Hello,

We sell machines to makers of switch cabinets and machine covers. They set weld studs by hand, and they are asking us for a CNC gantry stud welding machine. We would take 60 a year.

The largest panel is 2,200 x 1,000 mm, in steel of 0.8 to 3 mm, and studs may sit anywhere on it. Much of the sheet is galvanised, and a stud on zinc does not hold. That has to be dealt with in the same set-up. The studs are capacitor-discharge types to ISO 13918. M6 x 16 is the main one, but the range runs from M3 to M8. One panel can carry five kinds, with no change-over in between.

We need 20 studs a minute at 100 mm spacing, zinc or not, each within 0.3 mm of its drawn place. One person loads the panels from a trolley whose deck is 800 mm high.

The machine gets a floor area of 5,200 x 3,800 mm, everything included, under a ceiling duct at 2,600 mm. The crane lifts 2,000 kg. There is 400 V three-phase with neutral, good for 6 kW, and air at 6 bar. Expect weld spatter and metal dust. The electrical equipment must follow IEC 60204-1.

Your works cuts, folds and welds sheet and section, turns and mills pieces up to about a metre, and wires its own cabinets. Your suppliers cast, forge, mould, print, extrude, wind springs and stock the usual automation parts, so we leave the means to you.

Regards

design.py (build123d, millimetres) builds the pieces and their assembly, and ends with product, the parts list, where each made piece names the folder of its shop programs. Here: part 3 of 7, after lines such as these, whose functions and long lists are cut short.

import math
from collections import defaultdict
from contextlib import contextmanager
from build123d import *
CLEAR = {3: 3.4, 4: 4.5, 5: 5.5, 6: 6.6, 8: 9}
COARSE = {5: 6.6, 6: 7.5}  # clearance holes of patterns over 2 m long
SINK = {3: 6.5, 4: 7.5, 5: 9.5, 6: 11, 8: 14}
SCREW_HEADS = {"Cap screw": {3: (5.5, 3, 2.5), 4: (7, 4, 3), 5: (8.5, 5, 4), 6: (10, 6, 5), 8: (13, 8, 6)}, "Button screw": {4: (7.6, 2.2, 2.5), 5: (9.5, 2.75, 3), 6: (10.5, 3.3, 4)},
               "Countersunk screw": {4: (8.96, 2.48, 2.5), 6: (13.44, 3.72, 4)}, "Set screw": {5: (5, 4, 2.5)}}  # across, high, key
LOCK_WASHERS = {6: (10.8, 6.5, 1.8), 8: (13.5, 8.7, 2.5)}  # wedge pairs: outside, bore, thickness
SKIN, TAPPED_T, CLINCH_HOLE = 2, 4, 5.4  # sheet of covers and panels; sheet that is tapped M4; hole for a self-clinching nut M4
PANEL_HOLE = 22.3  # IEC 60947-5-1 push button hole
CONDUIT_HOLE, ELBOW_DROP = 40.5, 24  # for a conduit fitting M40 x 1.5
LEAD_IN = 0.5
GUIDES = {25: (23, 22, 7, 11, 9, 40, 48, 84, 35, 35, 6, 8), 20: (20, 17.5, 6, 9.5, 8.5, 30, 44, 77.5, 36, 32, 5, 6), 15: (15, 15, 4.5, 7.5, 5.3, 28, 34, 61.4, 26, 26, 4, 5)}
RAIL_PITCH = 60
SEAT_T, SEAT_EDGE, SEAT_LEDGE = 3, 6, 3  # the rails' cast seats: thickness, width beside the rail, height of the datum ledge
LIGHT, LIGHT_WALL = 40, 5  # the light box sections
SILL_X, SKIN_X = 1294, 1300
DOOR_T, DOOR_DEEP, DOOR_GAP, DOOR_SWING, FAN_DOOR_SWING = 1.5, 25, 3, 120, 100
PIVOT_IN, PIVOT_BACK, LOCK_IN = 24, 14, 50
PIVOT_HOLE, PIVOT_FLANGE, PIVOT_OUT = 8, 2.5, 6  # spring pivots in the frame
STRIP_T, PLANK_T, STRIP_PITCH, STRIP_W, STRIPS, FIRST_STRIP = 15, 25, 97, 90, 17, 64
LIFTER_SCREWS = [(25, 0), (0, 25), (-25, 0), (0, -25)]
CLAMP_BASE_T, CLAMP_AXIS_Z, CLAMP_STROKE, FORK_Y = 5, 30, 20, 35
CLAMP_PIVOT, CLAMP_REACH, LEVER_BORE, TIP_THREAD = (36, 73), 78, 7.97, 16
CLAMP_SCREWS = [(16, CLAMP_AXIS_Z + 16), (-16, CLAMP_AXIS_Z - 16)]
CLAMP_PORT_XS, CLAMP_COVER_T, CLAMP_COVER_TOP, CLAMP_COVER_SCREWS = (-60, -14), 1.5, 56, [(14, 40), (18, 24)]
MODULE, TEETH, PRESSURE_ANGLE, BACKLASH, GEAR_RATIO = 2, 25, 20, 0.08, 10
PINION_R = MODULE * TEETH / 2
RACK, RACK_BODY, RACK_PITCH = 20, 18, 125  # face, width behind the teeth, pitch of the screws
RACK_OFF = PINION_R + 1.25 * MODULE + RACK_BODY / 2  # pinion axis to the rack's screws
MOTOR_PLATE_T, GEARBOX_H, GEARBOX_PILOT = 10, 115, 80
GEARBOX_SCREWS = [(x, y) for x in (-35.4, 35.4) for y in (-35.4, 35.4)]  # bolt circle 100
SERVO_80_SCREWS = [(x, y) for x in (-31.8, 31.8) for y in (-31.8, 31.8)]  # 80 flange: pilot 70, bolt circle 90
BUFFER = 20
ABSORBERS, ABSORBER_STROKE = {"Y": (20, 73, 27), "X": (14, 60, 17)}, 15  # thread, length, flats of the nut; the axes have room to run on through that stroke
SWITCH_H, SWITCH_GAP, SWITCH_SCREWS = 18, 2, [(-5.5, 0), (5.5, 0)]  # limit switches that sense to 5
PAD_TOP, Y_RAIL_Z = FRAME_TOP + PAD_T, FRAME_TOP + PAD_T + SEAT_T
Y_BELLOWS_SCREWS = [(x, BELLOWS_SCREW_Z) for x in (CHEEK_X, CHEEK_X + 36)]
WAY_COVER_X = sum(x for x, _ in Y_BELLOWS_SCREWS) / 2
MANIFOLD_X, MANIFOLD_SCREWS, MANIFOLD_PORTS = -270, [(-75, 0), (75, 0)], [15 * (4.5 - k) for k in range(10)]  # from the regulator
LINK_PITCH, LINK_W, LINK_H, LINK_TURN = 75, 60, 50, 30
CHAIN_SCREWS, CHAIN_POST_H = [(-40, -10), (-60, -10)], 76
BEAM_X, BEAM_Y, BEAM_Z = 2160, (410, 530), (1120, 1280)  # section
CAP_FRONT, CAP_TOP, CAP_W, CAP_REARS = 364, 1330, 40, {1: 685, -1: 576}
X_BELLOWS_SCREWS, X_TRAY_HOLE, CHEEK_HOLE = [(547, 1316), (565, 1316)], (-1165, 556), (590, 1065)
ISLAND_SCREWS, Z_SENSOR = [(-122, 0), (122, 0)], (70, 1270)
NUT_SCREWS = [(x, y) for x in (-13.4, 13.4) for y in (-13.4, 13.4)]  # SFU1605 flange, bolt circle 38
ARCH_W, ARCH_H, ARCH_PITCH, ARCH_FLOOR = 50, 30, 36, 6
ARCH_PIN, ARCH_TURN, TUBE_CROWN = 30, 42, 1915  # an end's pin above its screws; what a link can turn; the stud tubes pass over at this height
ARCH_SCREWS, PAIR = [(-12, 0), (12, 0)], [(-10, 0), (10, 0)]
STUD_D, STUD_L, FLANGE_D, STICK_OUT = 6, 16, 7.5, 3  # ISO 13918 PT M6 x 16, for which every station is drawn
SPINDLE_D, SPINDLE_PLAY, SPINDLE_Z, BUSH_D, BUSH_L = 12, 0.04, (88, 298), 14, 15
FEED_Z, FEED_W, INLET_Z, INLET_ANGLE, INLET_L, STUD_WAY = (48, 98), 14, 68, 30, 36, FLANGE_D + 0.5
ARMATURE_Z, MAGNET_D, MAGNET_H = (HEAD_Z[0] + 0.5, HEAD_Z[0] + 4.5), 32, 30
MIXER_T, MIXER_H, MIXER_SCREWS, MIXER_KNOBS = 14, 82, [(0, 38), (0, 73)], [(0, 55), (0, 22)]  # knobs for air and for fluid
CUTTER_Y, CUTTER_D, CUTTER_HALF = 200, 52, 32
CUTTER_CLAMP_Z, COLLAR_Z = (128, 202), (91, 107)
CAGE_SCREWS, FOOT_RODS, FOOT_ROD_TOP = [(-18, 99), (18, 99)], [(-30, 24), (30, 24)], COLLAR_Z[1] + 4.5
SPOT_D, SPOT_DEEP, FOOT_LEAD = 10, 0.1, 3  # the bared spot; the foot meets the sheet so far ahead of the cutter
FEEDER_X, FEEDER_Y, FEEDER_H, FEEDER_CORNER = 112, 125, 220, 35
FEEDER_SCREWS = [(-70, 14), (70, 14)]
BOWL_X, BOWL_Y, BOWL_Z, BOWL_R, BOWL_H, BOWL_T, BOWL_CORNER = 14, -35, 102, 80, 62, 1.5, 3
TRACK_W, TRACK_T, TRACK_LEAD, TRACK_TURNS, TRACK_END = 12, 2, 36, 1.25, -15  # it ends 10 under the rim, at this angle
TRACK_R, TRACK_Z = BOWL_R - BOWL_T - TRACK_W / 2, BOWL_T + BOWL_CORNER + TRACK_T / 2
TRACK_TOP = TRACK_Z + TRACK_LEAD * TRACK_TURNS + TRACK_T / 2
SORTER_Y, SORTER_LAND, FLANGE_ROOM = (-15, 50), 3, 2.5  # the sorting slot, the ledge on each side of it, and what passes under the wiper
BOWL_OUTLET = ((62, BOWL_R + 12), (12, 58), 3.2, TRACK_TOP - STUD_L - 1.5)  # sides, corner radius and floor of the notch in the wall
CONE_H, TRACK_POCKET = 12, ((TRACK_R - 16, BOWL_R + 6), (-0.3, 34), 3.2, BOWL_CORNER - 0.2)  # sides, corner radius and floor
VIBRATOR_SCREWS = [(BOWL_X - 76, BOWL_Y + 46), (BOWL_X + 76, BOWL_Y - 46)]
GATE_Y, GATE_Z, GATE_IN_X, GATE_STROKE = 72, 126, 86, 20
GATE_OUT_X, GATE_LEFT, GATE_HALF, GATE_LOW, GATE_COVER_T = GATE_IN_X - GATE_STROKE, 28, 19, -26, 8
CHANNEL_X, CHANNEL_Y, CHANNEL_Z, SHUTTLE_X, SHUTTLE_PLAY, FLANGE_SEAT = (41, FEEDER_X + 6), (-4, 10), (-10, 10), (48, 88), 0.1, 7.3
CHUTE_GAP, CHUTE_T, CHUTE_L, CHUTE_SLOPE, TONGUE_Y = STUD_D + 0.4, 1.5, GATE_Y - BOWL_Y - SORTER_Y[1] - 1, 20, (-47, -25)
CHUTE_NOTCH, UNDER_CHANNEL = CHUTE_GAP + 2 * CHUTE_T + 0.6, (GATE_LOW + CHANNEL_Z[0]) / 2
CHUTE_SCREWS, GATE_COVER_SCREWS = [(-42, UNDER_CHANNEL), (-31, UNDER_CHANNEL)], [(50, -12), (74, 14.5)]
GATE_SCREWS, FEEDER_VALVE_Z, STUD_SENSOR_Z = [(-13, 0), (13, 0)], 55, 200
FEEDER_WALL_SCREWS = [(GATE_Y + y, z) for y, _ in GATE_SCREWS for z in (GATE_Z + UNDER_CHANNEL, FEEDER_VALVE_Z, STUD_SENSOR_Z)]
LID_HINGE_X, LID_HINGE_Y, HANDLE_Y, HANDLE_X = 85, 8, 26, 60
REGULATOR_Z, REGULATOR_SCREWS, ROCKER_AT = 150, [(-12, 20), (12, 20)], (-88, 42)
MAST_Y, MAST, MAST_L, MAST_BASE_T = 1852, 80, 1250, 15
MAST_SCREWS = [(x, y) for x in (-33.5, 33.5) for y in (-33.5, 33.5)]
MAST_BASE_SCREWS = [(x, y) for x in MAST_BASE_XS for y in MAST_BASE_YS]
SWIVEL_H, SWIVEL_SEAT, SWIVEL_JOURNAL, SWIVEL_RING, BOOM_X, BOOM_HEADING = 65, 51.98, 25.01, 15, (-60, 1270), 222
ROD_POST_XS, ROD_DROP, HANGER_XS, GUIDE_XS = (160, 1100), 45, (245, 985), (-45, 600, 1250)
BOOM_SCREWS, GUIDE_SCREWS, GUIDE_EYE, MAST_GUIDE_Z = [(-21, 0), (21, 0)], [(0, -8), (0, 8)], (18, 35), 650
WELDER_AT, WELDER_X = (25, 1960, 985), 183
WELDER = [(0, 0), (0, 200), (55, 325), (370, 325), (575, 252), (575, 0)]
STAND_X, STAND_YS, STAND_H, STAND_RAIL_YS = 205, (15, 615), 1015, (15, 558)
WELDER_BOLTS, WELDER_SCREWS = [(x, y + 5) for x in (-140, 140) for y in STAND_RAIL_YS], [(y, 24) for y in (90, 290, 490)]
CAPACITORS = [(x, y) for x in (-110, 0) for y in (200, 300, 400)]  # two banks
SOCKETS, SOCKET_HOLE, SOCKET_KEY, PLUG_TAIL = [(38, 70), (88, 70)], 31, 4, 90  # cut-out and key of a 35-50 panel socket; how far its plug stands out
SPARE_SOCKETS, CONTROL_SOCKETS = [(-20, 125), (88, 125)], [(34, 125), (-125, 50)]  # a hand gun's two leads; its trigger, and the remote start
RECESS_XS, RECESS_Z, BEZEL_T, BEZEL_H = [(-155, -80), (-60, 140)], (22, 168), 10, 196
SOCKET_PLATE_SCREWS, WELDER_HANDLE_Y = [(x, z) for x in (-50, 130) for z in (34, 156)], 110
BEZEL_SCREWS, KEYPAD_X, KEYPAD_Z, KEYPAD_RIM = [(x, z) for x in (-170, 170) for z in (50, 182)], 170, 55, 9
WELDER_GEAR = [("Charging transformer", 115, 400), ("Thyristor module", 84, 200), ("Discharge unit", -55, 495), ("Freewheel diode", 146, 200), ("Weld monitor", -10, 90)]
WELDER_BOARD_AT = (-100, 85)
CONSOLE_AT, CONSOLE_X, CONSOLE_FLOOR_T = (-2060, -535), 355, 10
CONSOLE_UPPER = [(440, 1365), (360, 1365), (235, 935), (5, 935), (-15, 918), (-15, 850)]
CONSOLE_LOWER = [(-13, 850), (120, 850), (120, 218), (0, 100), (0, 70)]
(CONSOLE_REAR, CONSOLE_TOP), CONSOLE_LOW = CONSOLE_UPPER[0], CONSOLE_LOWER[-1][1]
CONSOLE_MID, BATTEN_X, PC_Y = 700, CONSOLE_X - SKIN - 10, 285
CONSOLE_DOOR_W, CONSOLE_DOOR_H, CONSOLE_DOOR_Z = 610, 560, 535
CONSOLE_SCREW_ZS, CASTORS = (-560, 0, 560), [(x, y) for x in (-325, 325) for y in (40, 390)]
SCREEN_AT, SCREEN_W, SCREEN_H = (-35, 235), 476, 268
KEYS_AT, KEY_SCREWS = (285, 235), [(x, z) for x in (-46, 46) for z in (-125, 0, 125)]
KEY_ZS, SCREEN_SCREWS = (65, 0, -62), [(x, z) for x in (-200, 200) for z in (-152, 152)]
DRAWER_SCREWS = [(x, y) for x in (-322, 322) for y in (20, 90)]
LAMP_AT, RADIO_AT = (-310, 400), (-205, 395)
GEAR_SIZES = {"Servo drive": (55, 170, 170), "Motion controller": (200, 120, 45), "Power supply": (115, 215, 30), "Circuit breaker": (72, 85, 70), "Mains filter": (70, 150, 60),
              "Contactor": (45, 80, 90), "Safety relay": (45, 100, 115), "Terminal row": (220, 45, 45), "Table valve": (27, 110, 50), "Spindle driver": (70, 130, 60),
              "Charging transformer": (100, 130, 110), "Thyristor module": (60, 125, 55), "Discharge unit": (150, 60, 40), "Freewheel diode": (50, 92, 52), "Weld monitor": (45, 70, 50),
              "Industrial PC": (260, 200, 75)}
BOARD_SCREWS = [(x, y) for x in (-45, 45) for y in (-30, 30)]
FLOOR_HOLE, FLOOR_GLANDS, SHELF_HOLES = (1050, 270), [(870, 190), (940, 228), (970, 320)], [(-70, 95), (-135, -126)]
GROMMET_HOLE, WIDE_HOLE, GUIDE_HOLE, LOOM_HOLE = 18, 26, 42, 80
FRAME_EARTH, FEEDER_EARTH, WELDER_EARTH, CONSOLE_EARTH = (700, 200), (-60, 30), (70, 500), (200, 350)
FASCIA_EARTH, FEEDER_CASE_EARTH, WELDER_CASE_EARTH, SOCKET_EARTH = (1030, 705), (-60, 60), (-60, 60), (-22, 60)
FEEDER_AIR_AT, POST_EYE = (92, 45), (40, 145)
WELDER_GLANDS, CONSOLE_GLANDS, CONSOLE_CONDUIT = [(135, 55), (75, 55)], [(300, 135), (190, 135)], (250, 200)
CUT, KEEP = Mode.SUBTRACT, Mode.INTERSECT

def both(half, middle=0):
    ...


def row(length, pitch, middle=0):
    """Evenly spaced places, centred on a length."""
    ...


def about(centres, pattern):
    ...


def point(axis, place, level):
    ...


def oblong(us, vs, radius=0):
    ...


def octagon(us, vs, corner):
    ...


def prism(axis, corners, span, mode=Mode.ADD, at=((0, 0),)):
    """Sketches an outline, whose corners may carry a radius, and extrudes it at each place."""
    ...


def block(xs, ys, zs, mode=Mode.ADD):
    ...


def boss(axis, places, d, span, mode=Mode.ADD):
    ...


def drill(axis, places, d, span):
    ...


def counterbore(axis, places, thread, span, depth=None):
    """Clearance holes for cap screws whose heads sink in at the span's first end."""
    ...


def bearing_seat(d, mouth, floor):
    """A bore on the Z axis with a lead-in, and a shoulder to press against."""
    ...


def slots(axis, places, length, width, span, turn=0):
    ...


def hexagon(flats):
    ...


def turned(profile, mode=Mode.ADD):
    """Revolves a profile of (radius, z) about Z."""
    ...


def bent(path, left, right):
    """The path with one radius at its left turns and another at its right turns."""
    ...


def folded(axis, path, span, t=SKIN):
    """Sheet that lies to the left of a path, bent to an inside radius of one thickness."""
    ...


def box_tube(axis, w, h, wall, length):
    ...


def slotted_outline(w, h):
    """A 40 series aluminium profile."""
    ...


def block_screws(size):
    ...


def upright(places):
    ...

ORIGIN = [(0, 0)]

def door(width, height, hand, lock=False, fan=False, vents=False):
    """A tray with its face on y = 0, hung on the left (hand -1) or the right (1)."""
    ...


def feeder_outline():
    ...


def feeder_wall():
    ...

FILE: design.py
def make_feeder_base():
    x, y = FEEDER_X, FEEDER_Y - SKIN
    with BuildPart() as base:
        folded("Y", [(SKIN - x, 0), (x, 0), (x, FEEDER_H)], both(y - 4.5))
        block((x, x - SKIN), both(y), (8, FEEDER_H))
        prism("X", [(y - 0.3, 0), *feeder_wall(), (0.3 - y, 0)], both(x), KEEP)
        folded("X", [(-y, 24), (-y, 0), (y, 0), (y, 24)], both(x - 4.5))
        drill("Y", FEEDER_SCREWS, CLINCH_HOLE, both(y))
        drill("Z", VIBRATOR_SCREWS, CLEAR[5], (0, SKIN))
        drill("Z", SHELF_HOLES[:1], GROMMET_HOLE, (0, SKIN))
        drill("X", [*FEEDER_WALL_SCREWS, FEEDER_EARTH], CLEAR[4], (x - SKIN, x))
    return base.part


def make_feeder_case():
    top, front = (FEEDER_H - SKIN, FEEDER_H), (-FEEDER_Y, SKIN - FEEDER_Y)
    with BuildPart() as case:
        folded("X", feeder_outline(), both(FEEDER_X))
        prism("Z", oblong(both(88), (-102, -8), 5), top, CUT)
        drill("Z", [(x, HANDLE_Y) for x in both(HANDLE_X)], CLEAR[4], top)
        drill("Z", [(GATE_OUT_X, GATE_Y)], GROMMET_HOLE, top)
        drill("Y", FEEDER_SCREWS, CLEAR[4], both(FEEDER_Y))
        drill("Y", about([(0, REGULATOR_Z)], REGULATOR_SCREWS), CLEAR[4], front)
        drill("Y", [FEEDER_AIR_AT], GROMMET_HOLE, front)
        drill("Y", [FEEDER_CASE_EARTH], CLEAR[4], (FEEDER_Y - SKIN, FEEDER_Y))
        prism("Y", oblong(both(14), both(11)), front, CUT, [ROCKER_AT])
    return case.part


def make_feeder_lid():
    with BuildPart() as lid:
        prism("Z", oblong(both(102), (-116, LID_HINGE_Y - 4), 4), (0, SKIN))
        prism("Z", oblong(both(78), (-88, -26), 3), (0, SKIN), CUT)
    return lid.part


def make_feeder_window():
    with BuildPart() as pane:
        prism("Z", oblong(both(85), (-96, -18), 4), (-3, 0))
    return pane.part


def make_feeder_bowl():
    with BuildPart() as bowl:
        boss("Z", ORIGIN, 2 * BOWL_R, (0, BOWL_H))
        fillet(bowl.edges().sort_by(Axis.Z)[0], BOWL_CORNER + BOWL_T)
        offset(amount=-BOWL_T, openings=bowl.faces().sort_by(Axis.Z)[-1])
        drill("Z", ORIGIN, CLEAR[8], (0, BOWL_T))
        prism("Z", oblong(*BOWL_OUTLET[:3]), (BOWL_OUTLET[3], BOWL_H), CUT)
    return bowl.part


def make_bowl_track():
    """Studs climb this ledge along the wall to the sorting plate"""
    with BuildPart() as track:
        with BuildSketch(Plane.XZ) as section:
            with Locations((TRACK_R, TRACK_Z)):
                Rectangle(TRACK_W, TRACK_T)
        sweep(section.sketch, Edge.make_helix(TRACK_LEAD, TRACK_LEAD * TRACK_TURNS, TRACK_R, (0, 0, TRACK_Z)), is_frenet=True)
    return track.part


def make_sorting_plate():
    """Carries the track on, level, and shakes with the bowl: shanks drop through its slot, and the studs leave hanging by their flanges.
    Its inner edge is open, so that a stud which lies across, or on a full queue, falls back into the bowl"""
    x, (start, end), zs = GATE_IN_X - BOWL_X, SORTER_Y, (TRACK_TOP - TRACK_T, TRACK_TOP)
    (inner, outer), lean = both(CHUTE_GAP / 2 + SORTER_LAND, x), math.tan(math.radians(TRACK_END))
    with BuildPart() as plate:
        prism("Z", [(inner, inner * lean), (BOWL_R, BOWL_R * lean), (BOWL_R, end), (inner, end)], zs)
        boss("Z", ORIGIN, 2 * (BOWL_R - BOWL_T), zs, KEEP)
        block((inner, outer + 1), (BOWL_OUTLET[1][0] + 0.5, end), zs)
        slots("Z", [(x, end)], 2 * (end - start), CHUTE_GAP, zs, 90)
    return plate.part


def make_bowl_cone():
    """The bowl's floor sheds the studs outward, and the track starts flush in its pocket"""
    rim, high = BOWL_R - BOWL_T - 0.3, BOWL_CORNER + TRACK_T
    with BuildPart() as cone:
        turned([(0, 0), (rim - 2, 0), (rim, 2), (rim, high), (rim - TRACK_W, high), (12, CONE_H), (0, CONE_H)])
        drill("Z", ORIGIN, CLEAR[8], (0, CONE_H))
        prism("Z", oblong(*TRACK_POCKET[:3]), (TRACK_POCKET[3], CONE_H), CUT)
    return cone.part


def make_gate_block():
    """The escapement's body, with a tongue that spaces the chute's rails"""
    (left, right), wall = both(CHUTE_GAP / 2, GATE_IN_X), FEEDER_X - SKIN
    tongue = [(left, -GATE_HALF, 5.2), (left, TONGUE_Y[0]), (right, TONGUE_Y[0]), (right, -GATE_HALF, 5.2)]
    with BuildPart() as gate:
        prism("Z", [(GATE_LEFT, -GATE_HALF), *tongue, (wall, -GATE_HALF), (wall, GATE_HALF), (GATE_LEFT, GATE_HALF)], (GATE_LOW, CHANNEL_Z[1]))
        block((GATE_LEFT, wall), (TONGUE_Y[0], -GATE_HALF), CHANNEL_Z, CUT)
        block(both(CHUTE_NOTCH / 2, GATE_IN_X), (-GATE_HALF, 0), CHANNEL_Z, CUT)
        prism("Z", oblong(CHANNEL_X, CHANNEL_Y, 3.2), CHANNEL_Z, CUT)
        drill("X", [(sum(CHANNEL_Y) / 2, 0)], 12, (GATE_LEFT, CHANNEL_X[0] + 4))  # M12 x 1.25, the nose of an ISO 6432 cylinder
        drill("Z", [(GATE_OUT_X, 0)], 6, (GATE_LOW, 0))
        drill("Z", GATE_COVER_SCREWS, 4, (CHANNEL_Z[1] - 12, CHANNEL_Z[1]))
        drill("X", CHUTE_SCREWS, CLEAR[4], (left, right))
        drill("X", about([(0, UNDER_CHANNEL)], GATE_SCREWS), 4, (wall - 12, wall))
    return gate.part


def make_gate_cover():
    with BuildPart() as cover:
        prism("Z", oblong((GATE_LEFT + 6, GATE_IN_X - 6), both(GATE_HALF), 2), (0, GATE_COVER_T))
        drill("Z", [(GATE_OUT_X, 0)], 10, (0, GATE_COVER_T))
        drill("Z", GATE_COVER_SCREWS, CLEAR[4], (0, GATE_COVER_T))
    return cover.part


def shuttle_pockets():
    """Sides, corner radius and floor of the notch for a stud's shank and of the seat for its flange."""
    return [(both(w / 2, GATE_OUT_X), (CHANNEL_Y[0] - 8, w / 2), w / 2 - 0.1, floor) for w, floor in ((CHUTE_GAP, FLANGE_SEAT - STUD_L + 0.2), (STUD_WAY, FLANGE_SEAT))]


def make_shuttle():
    """Fetches one stud, hanging by its flange, from the chute, and draws it under the tube"""
    ys, zs = [(a + SHUTTLE_PLAY, b - SHUTTLE_PLAY) for a, b in (CHANNEL_Y, CHANNEL_Z)]
    with BuildPart() as shuttle:
        block(SHUTTLE_X, ys, zs)
        for *outline, floor in shuttle_pockets():
            prism("Z", oblong(*outline), (floor, zs[1]), CUT)
        drill("Z", [(GATE_OUT_X, 0)], 4.5, zs)
        drill("X", [(sum(CHANNEL_Y) / 2, 0)], 4, (SHUTTLE_X[0], SHUTTLE_X[0] + 12))
    return shuttle.part


def chute_top(y):
    """The level at which the flanges slide, falling toward the gate."""
    return FLANGE_SEAT + 0.4 + (CHANNEL_Y[0] - y) * math.tan(math.radians(CHUTE_SLOPE))


def make_chute_rail():
    end, high = CHANNEL_Y[0] - 0.4, chute_top(-CHUTE_L)
    finger = [(y, CHANNEL_Z[0] + 0.5) for y in (TONGUE_Y[1], end)]
    with BuildPart() as rail:
        prism("X", [(end, chute_top(end)), (-CHUTE_L, high), (-CHUTE_L, high - 12, 2), *[(y, GATE_LOW) for y in TONGUE_Y], *finger], both(CHUTE_T / 2))
        drill("X", CHUTE_SCREWS, CLEAR[4], both(CHUTE_T))
    return rail.part


def make_chute_fence():
    """Its top is folded over the rails, and keeps the flanges from climbing on each other"""
    start, length, half = 2 - CHUTE_L, 35, CHUTE_T / 2
    slope = Location((0, start, chute_top(start) + FLANGE_ROOM + 1.5), (-CHUTE_SLOPE, 0, 0))
    with BuildPart() as roof:
        folded("Y", [(half, -6), (half, CHUTE_T), (-CHUTE_GAP - 2 * CHUTE_T, CHUTE_T)], (0, length), CHUTE_T)
    with BuildPart() as fence:
        add(slope * roof.part)
        prism("X", [*[tuple((slope * Pos(0, y, -6)).position)[1:] for y in (length, 0)], *[(y, GATE_LOW) for y in TONGUE_Y]], both(half))
        drill("X", CHUTE_SCREWS, CLEAR[4], both(CHUTE_T))
    return fence.part


def make_chute_wiper():
    """Slants across the whole sorting plate from the bowl's wall: hanging studs pass under it, all others are swept back into the bowl"""
    low, knee, turn, length = BOWL_Z + TRACK_TOP + FLANGE_ROOM - GATE_Z, BOWL_Y + 26 - GATE_Y, math.radians(28), 20
    with BuildPart() as wiper:
        folded("Z", [(length * math.sin(turn), knee - length * math.cos(turn)), (0, knee), (0, TONGUE_Y[1])], (low, low + 14), CHUTE_T)
        prism("X", [*[(y, GATE_LOW) for y in TONGUE_Y], (TONGUE_Y[1], low), (2 - CHUTE_L, low)], (-CHUTE_T, 0))
        drill("X", CHUTE_SCREWS, CLEAR[4], both(CHUTE_T))
    return wiper.part


# ---------------------------------------------------------------- mast and boom

def mast_section():
    return slotted_outline(MAST, MAST), [octagon(both(24), both(24), 6)]


def boom_section():
    return slotted_outline(MAST, 40), [octagon(both(7.5, y), both(4.5), 1.5) for y in both(17)]


def make_mast_base():
    with BuildPart() as base:
        prism("Z", oblong((-190, 80), (-150, 86), 8), (0, MAST_BASE_T))
        counterbore("Z", MAST_SCREWS, 6, (0, MAST_BASE_T))
        drill("Z", MAST_BASE_SCREWS, CLEAR[8], (0, MAST_BASE_T))
    return base.part


def make_mast():
    outline, (void,) = mast_section()
    with BuildPart() as mast:
        prism("Z", outline, (0, MAST_L))
        prism("Z", void, (0, MAST_L), CUT)
        drill("Z", MAST_SCREWS, 6, (0, 22))
        drill("Z", MAST_SCREWS, 6, (MAST_L - 22, MAST_L))
        drill("Y", about([(0, MAST_GUIDE_Z)], upright(GUIDE_SCREWS)), 5, (20, MAST / 2))
    return mast.part


def make_swivel_block():
    with BuildPart() as housing:
        prism("Z", octagon(both(MAST / 2), both(MAST / 2), 2), (0, SWIVEL_H))
        drill("Z", ORIGIN, 46, (0, SWIVEL_H))
        for zs in ((0, SWIVEL_RING), (SWIVEL_H, SWIVEL_H - SWIVEL_RING)):
            bearing_seat(SWIVEL_SEAT, *zs)  # N7 for bearings 6205
        drill("Z", MAST_SCREWS, 7, (0, SWIVEL_H))
    return housing.part


def make_swivel_pin():
    with BuildPart() as pin:
        turned([(0, -SWIVEL_H), (12, -SWIVEL_H), (SWIVEL_JOURNAL / 2, 0.5 - SWIVEL_H), (SWIVEL_JOURNAL / 2, 0), (16, 0), (16, 3), (29, 3), (29, 15), (0, 15)])
        drill("Z", ORIGIN, 8, (-SWIVEL_H, 20 - SWIVEL_H))
        drill("Z", BOOM_SCREWS, 8, (3, 15))
    return pin.part


def make_boom():
    outline, voids = boom_section()
    with BuildPart() as boom:
        prism("X", outline, BOOM_X)
        for void in voids:
            prism("X", void, BOOM_X, CUT)
        drill("Z", BOOM_SCREWS, CLEAR[8], both(20))
        drill("Z", about([(x, 0) for x in GUIDE_XS], GUIDE_SCREWS), 5, (7, 20))
        drill("Z", [(x, 0) for x in ROD_POST_XS], CLEAR[6], both(20))
    return boom.part


def make_tube_guide():
    x, z = GUIDE_EYE
    with BuildPart() as guide:
        folded("Y", [(-10, 0), (x, 0), (x, z + 27)], both(27))
        drill("Z", GUIDE_SCREWS, CLEAR[5], (0, SKIN))
        drill("X", [(0, z)], GUIDE_HOLE, (x - SKIN, x))
    return guide.part


def make_rod_post():
    with BuildPart() as post:
        block(both(10), both(12.5), (-ROD_DROP - 14, -20))
        drill("X", [(0, -ROD_DROP)], 12.1, both(10))
        drill("Z", ORIGIN, 6, (-35, -20))
        drill("Z", ORIGIN, 5, (-ROD_DROP - 14, -ROD_DROP))
    return post.part


def make_hanger_rod():
    with BuildPart() as rod:
        boss("X", ORIGIN, 12, (ROD_POST_XS[0] - 12, ROD_POST_XS[1] + 12))
    return rod.part


def make_cable_hanger():
    with BuildPart() as hanger:
        block(both(20), both(12.5), (-45, 15))
        drill("X", ORIGIN, 12.3, both(20))
        drill("X", [(0, -31)], 17, both(20))
    return hanger.part


# ---------------------------------------------------------------- welder

def make_stand_leg():
    with BuildPart() as leg:
        box_tube("Z", LIGHT, LIGHT, 2, STAND_H)
    return leg.part

def make_stand_side():
    with BuildPart() as rail:
        box_tube("Y", LIGHT, 60, 2, STAND_YS[1] - STAND_YS[0] - LIGHT)
    return rail.part


def make_stand_rail():
    with BuildPart() as rail:
        box_tube("X", LIGHT, 60, LIGHT_WALL, 2 * STAND_X - LIGHT)
        drill("Z", [(x, 5) for x in both(WELDER_BOLTS[-1][0])], 5, (0, 30))
    return rail.part


def make_welder_floor():
    x, sheet = WELDER_X - SKIN, (0, TAPPED_T)
    with BuildPart() as floor:
        folded("Y", [(-x, 36), (-x, 0), (x, 0), (x, 36)], (4, WELDER[-1][0] - 4), TAPPED_T)
        drill("X", WELDER_SCREWS, 4, both(x))
        drill("Z", WELDER_BOLTS, CLEAR[5], sheet)
        drill("Z", CAPACITORS, CLEAR[8], sheet)
        drill("Z", [WELDER_EARTH], CLEAR[4], sheet)
        drill("Z", [(u, w) for name, u, v in WELDER_GEAR for w in both(GEAR_SIZES[name][1] / 2 + 7, v)], 4, sheet)
        drill("Z", about([WELDER_BOARD_AT], BOARD_SCREWS), 3, sheet)
        slots("Z", [(92, y) for y in row(90, 15, 75)], 135, 6.5, sheet)  # cooling air comes in here
    return floor.part


def make_welder_case():
    with BuildPart() as case:
        folded("X", WELDER[::-1], both(WELDER_X - SKIN))
        for xs in ((-152, -85), (-44, 118)):
            prism("Y", oblong(xs, (28, 152), 12), (0, SKIN), CUT)
        drill("Y", SOCKET_PLATE_SCREWS + BEZEL_SCREWS, CLINCH_HOLE, (0, SKIN))
        drill("Z", [(x, WELDER_HANDLE_Y) for x in both(HANDLE_X)], CLEAR[4], (300, 330))
        slots("Y", [(0, z) for z in row(120, 15, 150)], 220, 6.5, both(SKIN, WELDER[-1][0]))
        drill("Y", WELDER_GLANDS, PANEL_HOLE, both(SKIN, WELDER[-1][0]))
        drill("Y", [WELDER_CASE_EARTH], CLEAR[4], both(SKIN, WELDER[-1][0]))
    return case.part


def make_welder_side():
    with BuildPart() as side:
        prism("X", bent(WELDER[::-1], 2 * SKIN, SKIN), both(SKIN / 2))
        drill("X", WELDER_SCREWS, CLEAR[4], both(SKIN))
    return side.part


def make_socket_plate():
    sheet = (-SKIN, 0)
    with BuildPart() as plate:
        prism("Y", oblong(both(WELDER_X - SKIN), (0, BEZEL_H), 3), sheet)
        drill("Y", SOCKETS + SPARE_SOCKETS, SOCKET_HOLE, sheet)
        prism("Y", oblong(both(SOCKET_KEY / 2 + 0.2), (0, SOCKET_HOLE / 2 + 2.5)), sheet, CUT, SOCKETS + SPARE_SOCKETS)
        drill("Y", CONTROL_SOCKETS, PANEL_HOLE, sheet)
        slots("Y", [(sum(RECESS_XS[0]) / 2, z) for z in row(70, 12, 116)], 52, 5, sheet)
        drill("Y", [*SOCKET_PLATE_SCREWS, *BEZEL_SCREWS, SOCKET_EARTH], CLEAR[4], sheet)
    return plate.part


def make_welder_bezel():
    """Frames the two recesses of the front."""
    plate = (-SKIN - BEZEL_T, -SKIN)
    with BuildPart() as bezel:
        prism("Y", oblong(both(WELDER_X), (0, BEZEL_H), 4), plate)
        for xs in RECESS_XS:
            prism("Y", oblong(xs, RECESS_Z, 5), plate, CUT)
        drill("Y", BEZEL_SCREWS, CLEAR[4], plate)
    return bezel.part


def make_keypad_frame():
    with BuildPart() as rim:
        prism("Y", oblong(both(WELDER_X - SKIN), both(KEYPAD_Z + KEYPAD_RIM), 3), (-TAPPED_T, 0))
        prism("Y", oblong(both(KEYPAD_X + 1), both(KEYPAD_Z + 1), 2), (-TAPPED_T, 0), CUT)
    return rim.part


def make_busbar():
    with BuildPart() as bar:
        block(both(10), both(125), (0, 4))
        drill("Z", [(0, y) for y in (-100, 0, 100)], CLEAR[5], (0, 4))
    return bar.part


# ---------------------------------------------------------------- console

def screen_plane():
    """The slanting face: x to the right, z up the slope from the desk, y into the console."""
    (y1, z1), (y0, z0) = CONSOLE_UPPER[1:3]
    return Location((0, y0, z0), (-math.degrees(math.atan2(y1 - y0, z1 - z0)), 0, 0))


def make_console_side():
    with BuildPart() as side:
        prism("X", [*bent(CONSOLE_UPPER, 2 * SKIN, SKIN), *bent(CONSOLE_LOWER, 2 * SKIN, SKIN)[1:], (CONSOLE_REAR, CONSOLE_LOW)], both(SKIN / 2))
    return side.part


def screen_openings():
    with BuildPart() as openings:
        prism("Y", oblong(both(SCREEN_W / 2), both(SCREEN_H / 2), 2), both(3), at=[SCREEN_AT])
        prism("Y", oblong(both(36), both(112), 4), both(3), at=[KEYS_AT])
        boss("Y", about([KEYS_AT], KEY_SCREWS), CLINCH_HOLE, both(3))
    return openings.part


def make_console_desk():
    with BuildPart() as desk:
        folded("X", CONSOLE_UPPER, both(CONSOLE_X - SKIN))
        add(screen_plane() * screen_openings(), mode=CUT)
        prism("Y", oblong(both(312), (858, 904), 2), (-16, -12), CUT)
        drill("Z", [LAMP_AT, RADIO_AT], PANEL_HOLE, both(SKIN, CONSOLE_TOP))
    return desk.part


def make_console_front():
    with BuildPart() as front:
        folded("X", CONSOLE_LOWER, both(CONSOLE_X - SKIN))
        block(both(CONSOLE_DOOR_W / 2 + DOOR_GAP), both(5, CONSOLE_LOWER[1][0]), both(CONSOLE_DOOR_H / 2 + DOOR_GAP, CONSOLE_DOOR_Z), CUT)
        drill("Z", DRAWER_SCREWS, CLEAR[4], both(3, CONSOLE_LOWER[0][1]))
    return front.part


def make_console_floor():
    with BuildPart() as floor:
        block(both(CONSOLE_X - SKIN), (SKIN, CONSOLE_REAR - SKIN), (0, CONSOLE_FLOOR_T))
        drill("Z", CASTORS, 10, (0, CONSOLE_FLOOR_T))
        drill("Z", [(0, y) for y in both(GEAR_SIZES["Industrial PC"][1] / 2 + 7, PC_Y)], 4, (0, CONSOLE_FLOOR_T))
        drill("Z", [CONSOLE_EARTH], CLEAR[4], (0, CONSOLE_FLOOR_T))
    return floor.part


def make_console_batten():
    with BuildPart() as batten:
        block(both(10), (4, 10), both(600))
        drill("Y", [(0, z) for z in CONSOLE_SCREW_ZS], 4, (0, 10))
    return batten.part


def make_console_sill():
    with BuildPart() as sill:
        block(both(CONSOLE_X - SKIN), (SKIN, SKIN + 25), both(3))
        drill("Z", [(PIVOT_IN - CONSOLE_DOOR_W / 2, PIVOT_BACK)], PIVOT_HOLE, both(3))
    return sill.part


def make_screen_batten():
    with BuildPart() as batten:
        block(both(220), (SKIN, SKIN + 6), both(8))
        drill("Y", [(x, 0) for x in both(SCREEN_SCREWS[-1][0])], 4, (SKIN, SKIN + 6))
    return batten.part


def make_console_back():
    with BuildPart() as back:
        block(both(CONSOLE_X - SKIN - 0.5), (-SKIN, 0), (CONSOLE_LOW, CONSOLE_TOP - SKIN - 0.5))
        drill("Y", [(x, CONSOLE_MID + z) for x in both(BATTEN_X) for z in CONSOLE_SCREW_ZS], CLEAR[4], (-SKIN, 0))
        drill("Y", [CONSOLE_CONDUIT], CONDUIT_HOLE, (-SKIN, 0))
        drill("Y", CONSOLE_GLANDS, PANEL_HOLE, (-SKIN, 0))
        slots("Y", [(0, z) for z in row(120, 20, 1150)], 300, 7, (-SKIN, 0))
    return back.part


def make_console_door():
    return door(CONSOLE_DOOR_W, CONSOLE_DOOR_H, -1, lock=True)


def make_key_plate():
    with BuildPart() as plate:
        prism("Y", oblong(both(55), both(135), 3), (-SKIN, 0))
        drill("Y", [(0, z) for z in KEY_ZS], PANEL_HOLE, (-SKIN, 0))
        drill("Y", KEY_SCREWS, CLEAR[4], (-SKIN, 0))
    return plate.part


# ---------------------------------------------------------------- standard parts

def screw(kind, d, length):
    head, high, key = SCREW_HEADS[kind][d]
    shank = [(0, -length), (d / 2 - 0.5, -length), (d / 2, 0.5 - length)]
    profile, top = {"Cap screw": ([(d / 2, 0), (head / 2, 0), (head / 2, 0.9 * high), (0.45 * head, high)], high),
                    "Button screw": ([(d / 2, 0), (head / 2, 0), (head / 2, 0.15 * high), (0.45 * head, 0.4 * high), (0.62 * key, high)], high),
                    "Countersunk screw": ([(d / 2, -high), (head / 2, 0)], 0), "Set screw": ([(d / 2, 0)], 0)}[kind]
    with BuildPart() as part:
        turned([*shank, *profile, (0, top)])
        prism("Z", hexagon(key), (top - 0.55 * high, top), CUT)
    return part.part


def ring(outside, bore, zs):
    with BuildPart() as part:
        boss("Z", ORIGIN, outside, zs)
        if bore:
            drill("Z", ORIGIN, bore, zs)
    return part.part


def nut(d, flats, high):
    with BuildPart() as part:
        prism("Z", hexagon(flats), (0, high))
        drill("Z", ORIGIN, d, (0, high))
    return part.part


def dowel_pin(d, length):
    with BuildPart() as pin:
        boss("Z", ORIGIN, d, (0, length))
        chamfer(pin.edges().filter_by(GeomType.CIRCLE), LEAD_IN)
    return pin.part


def make_clinch_nut():
    with BuildPart() as part:
        turned([(2, -0.9), (CLINCH_HOLE / 2, -0.9), (CLINCH_HOLE / 2, 0), (3.95, 0), (3.95, 2), (2, 2)])
    return part.part


def make_slot_nut():
    with BuildPart() as part:
        prism("X", [(-3.9, 1.2), (-3.9, 0), (-6.75, 0), (-6.75, -4), (-4.4, -6.4), (4.4, -6.4), (6.75, -4), (6.75, 0), (3.9, 0), (3.9, 1.2)], both(11))
        drill("Z", ORIGIN, 6, (-7, 2))
    return part.part


def make_standoff():
    with BuildPart() as part:
        prism("Z", hexagon(5.5), (0, 10))
        boss("Z", ORIGIN, 3, (-TAPPED_T, 0))
        drill("Z", ORIGIN, 3, (3, 10))
    return part.part


def make_pivot_sleeve():
    """Its flange is the door's thrust face, and keeps the pin in by its collar."""
    r = PIVOT_HOLE / 2 + 0.02
    with BuildPart() as sleeve:
        turned([(0, -20), (r - 0.5, -20), (r, -19), (r, 0), (6, 0), (6, PIVOT_FLANGE), (3.05, PIVOT_FLANGE), (3.05, 0), (3.45, 0), (3.45, -19), (0, -19)])
    return sleeve.part


def make_pivot_pin():
    tip = PIVOT_FLANGE + PIVOT_OUT
    with BuildPart() as pin:
        turned([(0, -4), (3.4, -4), (3.4, 0), (3, 0), (3, tip - 1), (2, tip), (0, tip)])
    return pin.part


def make_buffer():
    with BuildPart() as buffer:
        turned([(0, -10), (3, -10), (3, 0), (BUFFER / 2, 0), (BUFFER / 2, BUFFER - 1), (BUFFER / 2 - 1, BUFFER), (0, BUFFER)])
    return buffer.part


def shock_absorber(axis):
    """Its plunger stands out along +z, and is drawn in one with the threaded body"""
    thread, length, _ = ABSORBERS[axis]
    with BuildPart() as absorber:
        turned([(0, -length), (thread / 2 - 1, -length), (thread / 2, 1 - length), (thread / 2, 0), (3, 0), (3, ABSORBER_STROKE), (0, ABSORBER_STROKE)])
    return absorber.part


def absorber_nut(axis):
    thread, _, flats = ABSORBERS[axis]
    return nut(thread, flats, 6)


def make_foot_pad():
    with BuildPart() as pad:
        turned([(0, 0), (40, 0), (40, 8), (30, 17), (14, 24), (14, 30), (0, 30)])
    return pad.part


def make_foot_stem():
    with BuildPart() as stem:
        boss("Z", ORIGIN, 20, (30, 130))
        prism("Z", hexagon(21), (30, 38))
    return stem.part


# ---------------------------------------------------------------- guides and drives

def rail_section(size, play):
    w, h = GUIDES[size][0] / 2 + play, GUIDES[size][1]
    half = [(w, 0), (w, 0.45 * h), (0.73 * w, 0.58 * h), (0.73 * w, 0.68 * h), (w, 0.8 * h), (w, h + play)]
    return half + [(-u, v) for u, v in half[::-1]]


def guide_rail(size, length):
    high, hole, sink, deep = GUIDES[size][1:5]
    with BuildPart() as rail:
        prism("X", rail_section(size, 0), both(length / 2))
        drill("Z", [(x, 0) for x in row(length, RAIL_PITCH)], hole, (0, high))
        drill("Z", [(x, 0) for x in row(length, RAIL_PITCH)], sink, (high - deep, high))
    return rail.part


def guide_block(size):
    top, wide, long, _, _, thread, deep = GUIDES[size][5:]
    with BuildPart() as runner:
        block(both(0.34 * long), both(wide / 2), (5, top))
        block(both(long / 2), both(wide / 2 - 0.7), (5, top - 1.5))
        prism("X", rail_section(size, 0.1), both(long / 2), CUT)
        drill("Z", block_screws(size), thread, (top - deep, top))
    return runner.part


def rail_seat(size, length):
    """Both seats of an axis are cast at once against a ground master, flat and parallel within 0.03, and each rail is pushed against its ledge.
    Frame and beam are too large for the shop's mill"""
    half, hole = GUIDES[size][0] / 2, GUIDES[size][2]
    with BuildPart() as seat:
        block(both(length / 2), both(half + SEAT_EDGE), (-SEAT_T, 0))
        block(both(length / 2), (-half - SEAT_EDGE, -half), (0, SEAT_LEDGE))
        drill("Z", [(x, 0) for x in row(length, RAIL_PITCH)], hole, (-SEAT_T, 0))
    return seat.part


def rack(length):
    """Its teeth point to +y, with a gap in the middle of its length. It is butted from stock lengths; drawn in one"""
    pitch, line, lean, root = math.pi * MODULE, RACK_OFF - PINION_R, math.tan(math.radians(PRESSURE_ANGLE)), RACK_BODY / 2
    flank = [(pitch / 4 + (line - y) * lean, y) for y in (root, line + MODULE)]
    tooth, count = flank + [(-x, y) for x, y in flank[::-1]], int(length / 2 / pitch)
    teeth = [(x - pitch * (k + 0.5), y) for k in range(-count, count) for x, y in tooth]
    with BuildPart() as bar:
        prism("Z", [(-length / 2, root), (-length / 2, -root), (length / 2, -root), (length / 2, root), *teeth], (0, RACK))
        screws = [(x, 0) for x in row(length, RACK_PITCH)]
        drill("Z", screws, COARSE[6], (0, RACK))
        drill("Z", screws, SINK[6] + 1, (RACK - 7, RACK))
    return bar.part


def make_pinion():
    base = PINION_R * math.cos(math.radians(PRESSURE_ANGLE))
    involute = lambda r: math.tan(math.acos(min(base / r, 1))) - math.acos(min(base / r, 1))
    half = lambda r: (math.pi * MODULE / 2 - BACKLASH) / (2 * PINION_R) + involute(PINION_R) - involute(r)
    radii = [PINION_R + MODULE * v for v in (-1.25, -0.7, -0.35, 0, 0.35, 0.7, 1)]
    tooth = [(r, -half(r)) for r in radii] + [(r, half(r)) for r in radii[::-1]]
    with BuildPart() as pinion:
        prism("Z", [(r * math.cos(math.tau * k / TEETH + a), r * math.sin(math.tau * k / TEETH + a)) for k in range(TEETH) for r, a in tooth], (-56, -36))
        boss("Z", ORIGIN, 38, (-36, -26))
        drill("Z", ORIGIN, 20, (-56, -26))
        block((0, 12.8), both(3), (-56, -26), CUT)
    return pinion.part


def make_shaft_key():
    with BuildPart() as key:
        prism("X", oblong(both(3), (-52, -30), 2.9), (6.5, 12.5))
    return key.part


def make_gearbox_housing():
    with BuildPart() as housing:
        prism("Z", octagon(both(45), both(45), 4), (0, 10))
        boss("Z", ORIGIN, GEARBOX_PILOT - 0.04, (-3, 0))
        boss("Z", ORIGIN, 80, (10, 72))
        prism("Z", octagon(both(42), both(42), 5), (72, GEARBOX_H))
        drill("Z", ORIGIN, 25.1, (-4, 30))
        drill("Z", ORIGIN, 45.1, (30, GEARBOX_H))
        drill("Z", ORIGIN, 70.05, (GEARBOX_H - 4, GEARBOX_H))
        drill("Z", GEARBOX_SCREWS, 6, (0, 10))
        drill("Z", SERVO_80_SCREWS, 5, (GEARBOX_H - 14, GEARBOX_H))
    return housing.part


def make_gearbox_output():
    with BuildPart() as shaft:
        turned([(0, -55.5), (10, -55.5), (10, -26), (12.5, -26), (12.5, 30), (22.5, 30), (22.5, 60), (0, 60)])
        add(make_shaft_key(), mode=CUT)
        drill("Z", ORIGIN, 6, (-56, -38))
    return shaft.part


def make_gearbox_input():
    with BuildPart() as hub:
        turned([(0, 60.1), (6, 60.1), (6, 72), (22.5, 72), (22.5, 108), (9.5, 108), (9.5, 78), (0, 78)])
    return hub.part


def servo_case(side, length, pilot, shaft, screws):
    half = side / 2
    with BuildPart() as case:
        prism("Z", octagon(both(half), both(half), 2), (0, 7))
        prism("Z", octagon(both(half), both(half), 0.3 * side), (7, length - 28))
        prism("Z", octagon(both(half - 2), both(half - 2), 0.3 * side), (length - 28, length))
        for z in (length - 55, length - 22):  # power and encoder plugs
            block(both(10), (half - 2, half + 14), (z, z + 18))
        boss("Z", ORIGIN, pilot, (-3, 0))
        drill("Z", ORIGIN, shaft + 0.1, (-3, length - 30))
        drill("Z", ORIGIN, 0.5 * side + 1, (18, 80))
        drill("Z", screws, CLEAR[5], (0, 7))
    return case.part


def servo_rotor(side, length, shaft, reach):
    with BuildPart() as rotor:
        boss("Z", ORIGIN, shaft, (-reach, length - 30.1))
        boss("Z", ORIGIN, 0.5 * side, (18.1, 79.9))
    return rotor.part


def make_ball_screw():
    with BuildPart() as spindle:
        turned([(0, -250), (8, -250), (8, 0), (6, 0), (6, 27), (5, 27), (5, 42), (0, 42)])
    return spindle.part


def make_ball_nut():
    with BuildPart() as part:
        turned([(8, -40), (14, -40), (14, 0), (24, 0), (24, 10), (8, 10)])
        block(both(24), both(20), (-40, 10), KEEP)
        drill("Z", NUT_SCREWS, CLEAR[5], (0, 10))
    return part.part


def make_coupling():
    with BuildPart() as part:
        turned([(5, 0), (15, 0), (15, 12), (13, 12), (13, 22), (15, 22), (15, 35), (7, 35), (7, 16), (5, 16)])
    return part.part


def round_cylinder(caps, barrel, length, nose, nose_l, rod):
    """ISO 6432: the shoulder on z = 0, the nose toward -z."""
    with BuildPart() as body:
        turned([(rod / 2 + 0.05, -nose_l), (nose / 2, -nose_l), (nose / 2, 0), (caps / 2, 0), (caps / 2, 14), (barrel / 2 + 0.7, 14), (barrel / 2 + 0.7, length - 14), (caps / 2, length - 14),
                (caps / 2, length), (0, length), (0, length - 14), (barrel / 2, length - 14), (barrel / 2, 14), (rod / 2 + 0.05, 14)])
    return body.part


def piston_rod(barrel, length, rod, stroke, reach):
    with BuildPart() as part:
        boss("Z", ORIGIN, rod, (-reach, 14 + stroke))
        boss("Z", ORIGIN, barrel - 0.1, (14 + stroke, length - 14))
    return part.part


def make_clamp_cylinder():
    axis = [(0, CLAMP_AXIS_Z)]
    with BuildPart() as body:
        prism("X", octagon(both(25), both(23, CLAMP_AXIS_Z), 4), (-72, 0))
        drill("X", axis, 12.1, (-20, 0))
        drill("X", axis, 32, (-32 - CLAMP_STROKE, -20))
        drill("X", CLAMP_SCREWS, 5, (-12, 0))
        boss("Y", [(x, CLAMP_AXIS_Z) for x in CLAMP_PORT_XS], 11, (25, 40))  # push-in fittings
    return body.part


def make_clamp_rod():
    axis, pin = [(0, CLAMP_AXIS_Z)], CLAMP_PIVOT[0] + CLAMP_STROKE / 2
    with BuildPart() as rod:
        boss("X", axis, 31.9, (-32, -20))
        boss("X", axis, 12, (-20, pin - 20))
        boss("X", axis, 19, (pin - 20, pin + 7))
        block((pin - 13, pin + 7), both(5.4), both(10, CLAMP_AXIS_Z), CUT)
        drill("Y", [(pin, CLAMP_AXIS_Z)], 5.97, both(10))
    return rod.part


def crimp_lug():
    with BuildPart() as lug:
        block((-12, 6), both(5), (0, 2))
        boss("X", [(0, 6)], 11, (-52, -9))
        drill("Z", ORIGIN, 5.3, (0, 2))
    return lug.part


def make_terminal_post():
    with BuildPart() as post:
        turned([(0, -12), (4, -12), (4, 0), (15, 0), (19, 20), (15, 40), (4, 40), (4, 24), (0, 24)])
    return post.part


def make_lifter_body():
    with BuildPart() as body:
        turned([(0, -45), (31, -45), (31, 0), (12.05, 0), (12.05, -15), (16, -15), (16, -35), (0, -35)])
        drill("Z", LIFTER_SCREWS, 4, (-13, 0))
    return body.part


def make_lifter_ball():
    top = PLANK_T + STRIP_T - 1
    with BuildPart() as plunger:
        turned([(0, -35), (15.95, -35), (15.95, -25), (12, -25), (12, top - 6), (10, top - 4), (0, top - 4)])
        with Locations((0, 0, top - 7.5)):
            Sphere(7.5)
    return plunger.part


def make_proximity_switch():
    with BuildPart() as switch:
        block(both(9), both(18), (0, SWITCH_H))
        counterbore("Z", SWITCH_SCREWS, 3, (SWITCH_H, 0))
    return switch.part


# ---------------------------------------------------------------- bellows and chains

def bellows(axis, length, pleats, corner, tips, deep, tab, screws):
    """An L of pleated cloth between two end frames; corner is its outer edge and tips are the ends of its legs."""
    (u, v), (su, sv) = corner, [math.copysign(1, t - c) for t, c in zip(tips, corner)]
    ell = lambda a, b: [(tips[0], v + sv * a), (u + su * a, v + sv * a), (u + su * a, tips[1]), (u + su * b, tips[1]), (u + su * b, v + sv * b), (tips[0], v + sv * b)]
    half = length / 2 - SKIN
    folds = [Wire.make_polygon([point(axis, p, half * (k / pleats - 1)) for p in (ell(0, 2) if k % 2 else ell(deep - 2.5, deep - 0.5))]) for k in range(2 * pleats + 1)]
    with BuildPart() as cover:
        add(Solid.make_loft(folds, ruled=True))
        for span in ((half, half + SKIN), (-half, -half - SKIN)):
            prism(axis, ell(0, deep), span)
            prism(axis, tab, span)
            drill(axis, screws, CLEAR[4], span)
    return cover.part


def x_bellows(length):
    """84 pleats of 22.5 hold 3780 of cloth for a span of 282 to 3352; every sixth has a stiffener that rides on the beam."""
    pleats, deep = 84, 25
    with BuildPart() as cover:
        add(bellows("X", length, pleats, (CAP_FRONT, CAP_TOP), (538, BEAM_Z[0] + 5), deep, oblong((538, 573), (CAP_TOP - deep, CAP_TOP)), X_BELLOWS_SCREWS))
        prism("Z", oblong(both(0.5), (BEAM_Y[0] + 2, BEAM_Y[0] + 28)), (BEAM_Z[1], CAP_TOP - deep + 2), at=[((length - 2 * SKIN) * (k / pleats - 0.5), 0) for k in range(6, pleats, 6)])
    return cover.part


def y_bellows(length, pleats):
    """Pleats of 17.5: 48 in front hold 1680 of cloth for a span of 219 to 1459, 44 behind 1540 for 85 to 1325. The stiffeners that ride on the rail are not drawn"""
    return bellows("Y", length, pleats, (SKIN_X, 775), (1204, PAD_TOP + 2), 20, oblong(both(27, WAY_COVER_X), (775, 792)), Y_BELLOWS_SCREWS)


def chain_cheeks(pin, to, outer):
    """A pair of side plates from a pin to x = to: outer ones have the holes, inner ones the pins."""
    for side in (-1, 1):
        ys = [side * (LINK_W / 2 - d) for d in ((0, 4) if outer else (4.2, 8))]
        boss("Y", [(pin, 0)], LINK_H, ys)
        block((pin, to), ys, both(LINK_H / 2))
        boss("Y", [(pin, 0)], 20.2 if outer else 20, (ys[1], side * (LINK_W / 2 + 1)), CUT if outer else Mode.ADD)


def make_chain_link():
    middle = both(8, LINK_PITCH / 2)
    with BuildPart() as link:
        block(middle, both(LINK_W / 2), both(LINK_H / 2))
        block(middle, both(LINK_W / 2 - 8), both(LINK_H / 2 - 4), CUT)
        chain_cheeks(0, middle[0], True)
        chain_cheeks(LINK_PITCH, middle[1], False)
    return link.part


def chain_end(outer):
    with BuildPart() as end:
        block((-70, -29), both(LINK_W / 2), both(LINK_H / 2))
        block((-70, -29), both(LINK_W / 2 - 8), (4 - LINK_H / 2, LINK_H), CUT)
        chain_cheeks(0, -29, outer)
        drill("Z", CHAIN_SCREWS, CLEAR[5], both(LINK_H))
    return end.part


def arch_cheeks(pin, to, outer):
    """Side plates of a head chain from a pin to x = to: outer ones have the holes, inner ones the pins."""
    high = ARCH_H - 1
    for side in (-1, 1):
        ys = [side * (ARCH_W / 2 - d) for d in ((0, 2.4) if outer else (2.6, 5))]
        boss("Y", [(pin, 0)], high, ys)
        block((pin, to), ys, both(high / 2))
        boss("Y", [(pin, 0)], 11.2 if outer else 11, (ys[1], side * (ARCH_W / 2 + 1)), CUT if outer else Mode.ADD)


def make_head_chain():
    """One link."""
    middle, half = both(3, ARCH_PITCH / 2), (ARCH_H - 1) / 2
    with BuildPart() as link:
        block(middle, both(ARCH_W / 2), both(half))
        block(both(7.5, ARCH_PITCH / 2), both(ARCH_W / 2 - 5.3), both(half))
        block((0, ARCH_PITCH), both(ARCH_W / 2 - 5), both(half - 3), CUT)
        arch_cheeks(0, middle[0], True)
        arch_cheeks(ARCH_PITCH, middle[1], False)
    return link.part


def make_inner_chain():
    return make_head_chain()


def head_chain_end(outer):
    """Its floor lies on the inside of the chain's bend, or, turned over, on the outside."""
    xs = (-ARCH_PIN - 8, -ARCH_H / 2 - 1)
    with BuildPart() as end:
        block(xs, both(ARCH_W / 2), both(ARCH_H / 2))
        block(xs, both(ARCH_W / 2 - 5), (-ARCH_H, ARCH_H / 2 - ARCH_FLOOR), CUT)
        arch_cheeks(0, xs[1], outer)
        drill("Z", about([(-ARCH_PIN, 0)], upright(ARCH_SCREWS)), CLEAR[4], both(ARCH_H))
    return end.part


# ---------------------------------------------------------------- fittings of heads, cutter and feeders

def make_lift_magnet():
    with BuildPart() as magnet:
        boss("Z", ORIGIN, MAGNET_D, (0, MAGNET_H))
        drill("Z", ORIGIN, SPINDLE_D + 1, (0, MAGNET_H))
    return magnet.part


def make_tube_fitting():
    with BuildPart() as fitting:
        turned([(4, -5), (4.6, -7), (5, -7), (5, 0), (7, 0), (7, 34), (5.1, 34), (5.1, 14), (4, 14)])
        prism("Z", hexagon(14.5), (0, 9))
        drill("Z", ORIGIN, 8, (0, 9))
    return fitting.part


def make_flow_valve():
    with BuildPart() as valve:
        turned([(0, -4), (2.5, -4), (2.5, 0), (5, 0), (5, 9), (2, 9), (2, 12), (4, 12), (4, 16), (0, 16)])
    return valve.part


def make_mixer():
    with BuildPart() as mixer:
        block((-MIXER_T, 0), both(10), (0, MIXER_H))
        counterbore("X", MIXER_SCREWS, 4, (-MIXER_T, 0))
        drill("X", MIXER_KNOBS, 5, (-MIXER_T, 5 - MIXER_T))
        drill("Z", [(-MIXER_T / 2, 0)], 6, (0, 8))
    return mixer.part


def make_air_fitting():
    with BuildPart() as fitting:
        turned([(2, -6), (3, -6), (3, 0), (6, 0), (6, 16), (3, 16), (3, 4), (2, 4)])
    return fitting.part


def make_air_manifold():
    with BuildPart() as manifold:
        block(both(85), (0, 30), both(15))
        drill("Y", [(x, 0) for x in MANIFOLD_PORTS], 10, (22, 30))
        drill("Y", MANIFOLD_SCREWS, 4, (0, 10))
    return manifold.part


def make_dump_valve():
    """Body with two ports, coil above and silencer in front."""
    with BuildPart() as valve:
        block(both(25), (0, 50), both(30))
        block(both(15), (10, 40), (30, 70))
        boss("Y", [(0, -12)], 20, (50, 85))
        for side in (-1, 1):
            drill("X", [(25, 0)], 10, (side * 17, side * 25))
        drill("Y", PAIR, 4, (0, 10))
    return valve.part


def make_earth_tag():
    with BuildPart() as tag:
        prism("Z", oblong(both(4), (-12, 4), 3), (0, 1))
        boss("Y", [(0, 2.5)], 4.6, (-20, -9))
        drill("Z", ORIGIN, 4.3, (0, 1))
    return tag.part


def lock_washer(thread):
    outside, bore, thick = LOCK_WASHERS[thread]
    return ring(outside, bore, (0, thick))


def jointed_hose(path):
    """Cones on ball joints along a curve; the threaded stem points up."""
    curve = Edge.make_spline([Vector(p) for p in path])
    count = round(curve.length / 11)
    with BuildPart() as hose:
        boss("Z", ORIGIN, 6, (0, 6))
        boss("Z", ORIGIN, 13, (path[0][2] - 3, 0))
        for k in range(count):
            a, b = curve @ (k / count), curve @ ((k + 1) / count)
            with Locations(Plane(a, z_dir=b - a)):
                Cone(5.5, 3.2, (b - a).length + 2.5 * (k < count - 1), align=(Align.CENTER, Align.CENTER, Align.MIN))
    return hose.part


def hose_end(path):
    curve = Edge.make_spline([Vector(p) for p in path])
    return Plane(curve @ 1, z_dir=curve @ 1 - curve @ (1 - 1 / round(curve.length / 11))).location


def make_nozzle():
    with BuildPart() as nozzle:
        turned([(0, 0), (5, 0), (6, 3), (6, 8), (2.5, 26), (1, 26), (1, 4), (0, 4)])
    return nozzle.part


def make_cutter_motor():
    with BuildPart() as motor:
        turned([(8.05, 75), (CUTTER_D / 2 - 2, 75), (CUTTER_D / 2, 77), (CUTTER_D / 2, 255), (20, 262), (0, 262), (0, 230), (14, 230), (14, 110), (8.05, 110)])
    return motor.part


def make_cutter_rotor():
    with BuildPart() as rotor:  # ER11 chuck
        turned([(3, 30), (8, 30), (8, 110.1), (13.5, 110.1), (13.5, 229.9), (0, 229.9), (0, 55), (3, 55)])
        prism("Z", hexagon(17), (31, 46))
        drill("Z", ORIGIN, 6, (30, 55))
    return rotor.part


def make_end_mill():
    with BuildPart() as tool:
        boss("Z", ORIGIN, 6, (0, 50))
        boss("Z", ORIGIN, SPOT_D, (0, 14))
        drill("Z", [(x, 0) for x in both(SPOT_D / 2 - 0.4)], 5.6, (0, 11))
    return tool.part


def make_foot_rod():
    top = COLLAR_Z[1]
    with BuildPart() as rod:
        turned([(0, -2.5), (2.5, -2.5), (2.5, 2), (3, 2), (3, top), (5, top), (5, FOOT_ROD_TOP), (0, FOOT_ROD_TOP)])
        prism("Z", hexagon(3), (top + 2, FOOT_ROD_TOP), CUT)
    return rod.part


def make_depth_screw():
    with BuildPart() as part:
        turned([(0, -20), (2, -20), (2.5, -19.5), (2.5, 0), (0, 0)])
        prism("Z", hexagon(8), (0, 3.5))
    return part.part


def make_spray_bottle():
    with BuildPart() as bottle:
        prism("Z", oblong(both(40), both(40), 10), (0, 205))
        fillet(bottle.edges().group_by(Axis.Z)[-1], 9)
        boss("Z", ORIGIN, 34, (205, 235))
        prism("Z", oblong(both(38.5), both(38.5), 9), (1.5, 196), CUT)
        drill("Z", ORIGIN, 10.5, (196, 235))  # five dip lines, and air for what they draw
    return bottle.part


def make_valve_island():
    with BuildPart() as island:
        block(both(130), both(40), (0, 6))
        block(both(114), both(40), (6, 28))
        prism("Z", oblong(both(7), both(36)), (28, 62), at=[(x, 0) for x in row(224, 16)])
        drill("Z", ISLAND_SCREWS, CLEAR[5], (0, 6))
    return island.part


def make_regulator():
    with BuildPart() as body:
        block(both(18), (-8, 0), (-5, 28))
        block(both(20), (-46, -8), both(16))
        boss("Z", [(0, -27)], 30, (-62, 22))
        boss("Z", [(0, -27)], 10, (-85, -62))
        drill("Y", REGULATOR_SCREWS, 4, (-7, 0))
    return body.part


def make_regulator_knob():
    with BuildPart() as knob:
        turned([(0, 22), (19, 22), (19, 32), (15, 32), (14, 58), (0, 58)])
    return knob.part


def make_regulator_gauge():
    with BuildPart() as gauge:
        boss("Y", ORIGIN, 42, (-66, -46))
        drill("Y", ORIGIN, 36, (-66, -64))
    return gauge.part


def make_air_coupling():
    with BuildPart() as coupling:
        boss("X", [(-27, 0)], 22, (-52, -20))
        boss("X", [(-27, 0)], 14, (-70, -52))
    return coupling.part


def make_vibrator():
    """Base mass on rubber feet, electromagnet, three slanting leaf springs and the bowl's plate."""
    with BuildPart() as drive:
        prism("Z", oblong(both(86), both(55), 10), (0, 3))
        with PolarLocations(45, 3, 90):
            Cylinder(9, 15, align=(Align.CENTER, Align.CENTER, Align.MIN))
        boss("Z", ORIGIN, 130, (15, 42))
        block(both(25), both(20), (42, 84))
        boss("Z", ORIGIN, 130, (86, BOWL_Z - SKIN))
        with Locations(*[Rot(0, 0, a) * Location((0, 48, 64), (0, 18, 0)) for a in (0, 120, 240)]):
            Box(3, 22, 54)
        drill("Z", about([(-BOWL_X, -BOWL_Y)], VIBRATOR_SCREWS), CLEAR[5], (0, 3))
        drill("Z", ORIGIN, 8, (86, BOWL_Z))
    return drive.part


def make_feeder_valve():
    with BuildPart() as valve:
        block((-30, 0), both(22), (-18, 10))
        prism("Z", oblong((-28, -4), both(8)), (10, 30), at=[(0, y) for y in both(11)])
        drill("X", GATE_SCREWS, 4, (-10, 0))
    return valve.part


def make_stud_sensor():
    eye = GATE_OUT_X + SKIN - FEEDER_X
    with BuildPart() as sensor:
        prism("Z", [(eye - 17, -17.5, 12), (0, -17.5), (0, 17.5), (eye - 17, 17.5, 12)], both(10))
        drill("Z", [(eye, 0)], 10.5, both(10))
        drill("X", GATE_SCREWS, 4, (-10, 0))
    return sensor.part


def make_reed_switch():
    with BuildPart() as switch:
        boss("Z", ORIGIN, 23, both(4))
        block((11, 18), both(3), both(11))
        drill("Z", ORIGIN, 21.4, both(4))
    return switch.part


def make_handle():
    x = HANDLE_X
    with BuildPart() as handle:
        with BuildLine(Plane.XZ) as bow:
            FilletPolyline((-x, 0), (-x, 36), (x, 36), (x, 0), radius=14)
        with BuildSketch(Plane((-x, 0, 0))) as section:
            Circle(4.5)
        sweep(section.sketch, bow.line)
        drill("Z", [(-x, 0), (x, 0)], 4, (0, 10))
    return handle.part


def make_case_leaf():
    with BuildPart() as leaf:
        block(both(14), (3.2, 15), (-5, -3.5))
        block(both(5), (0, 4), (-5, -2))
        boss("X", ORIGIN, 6, both(5))
        boss("X", ORIGIN, 3, both(14))
    return leaf.part


def make_lid_leaf():
    with BuildPart() as leaf:
        block(both(14), (-18, 0), (-3, -1.6))
        boss("X", ORIGIN, 5.8, both(14))
        block(both(5.1), both(5.5), both(4), CUT)
        drill("X", ORIGIN, 3.1, both(14))
    return leaf.part
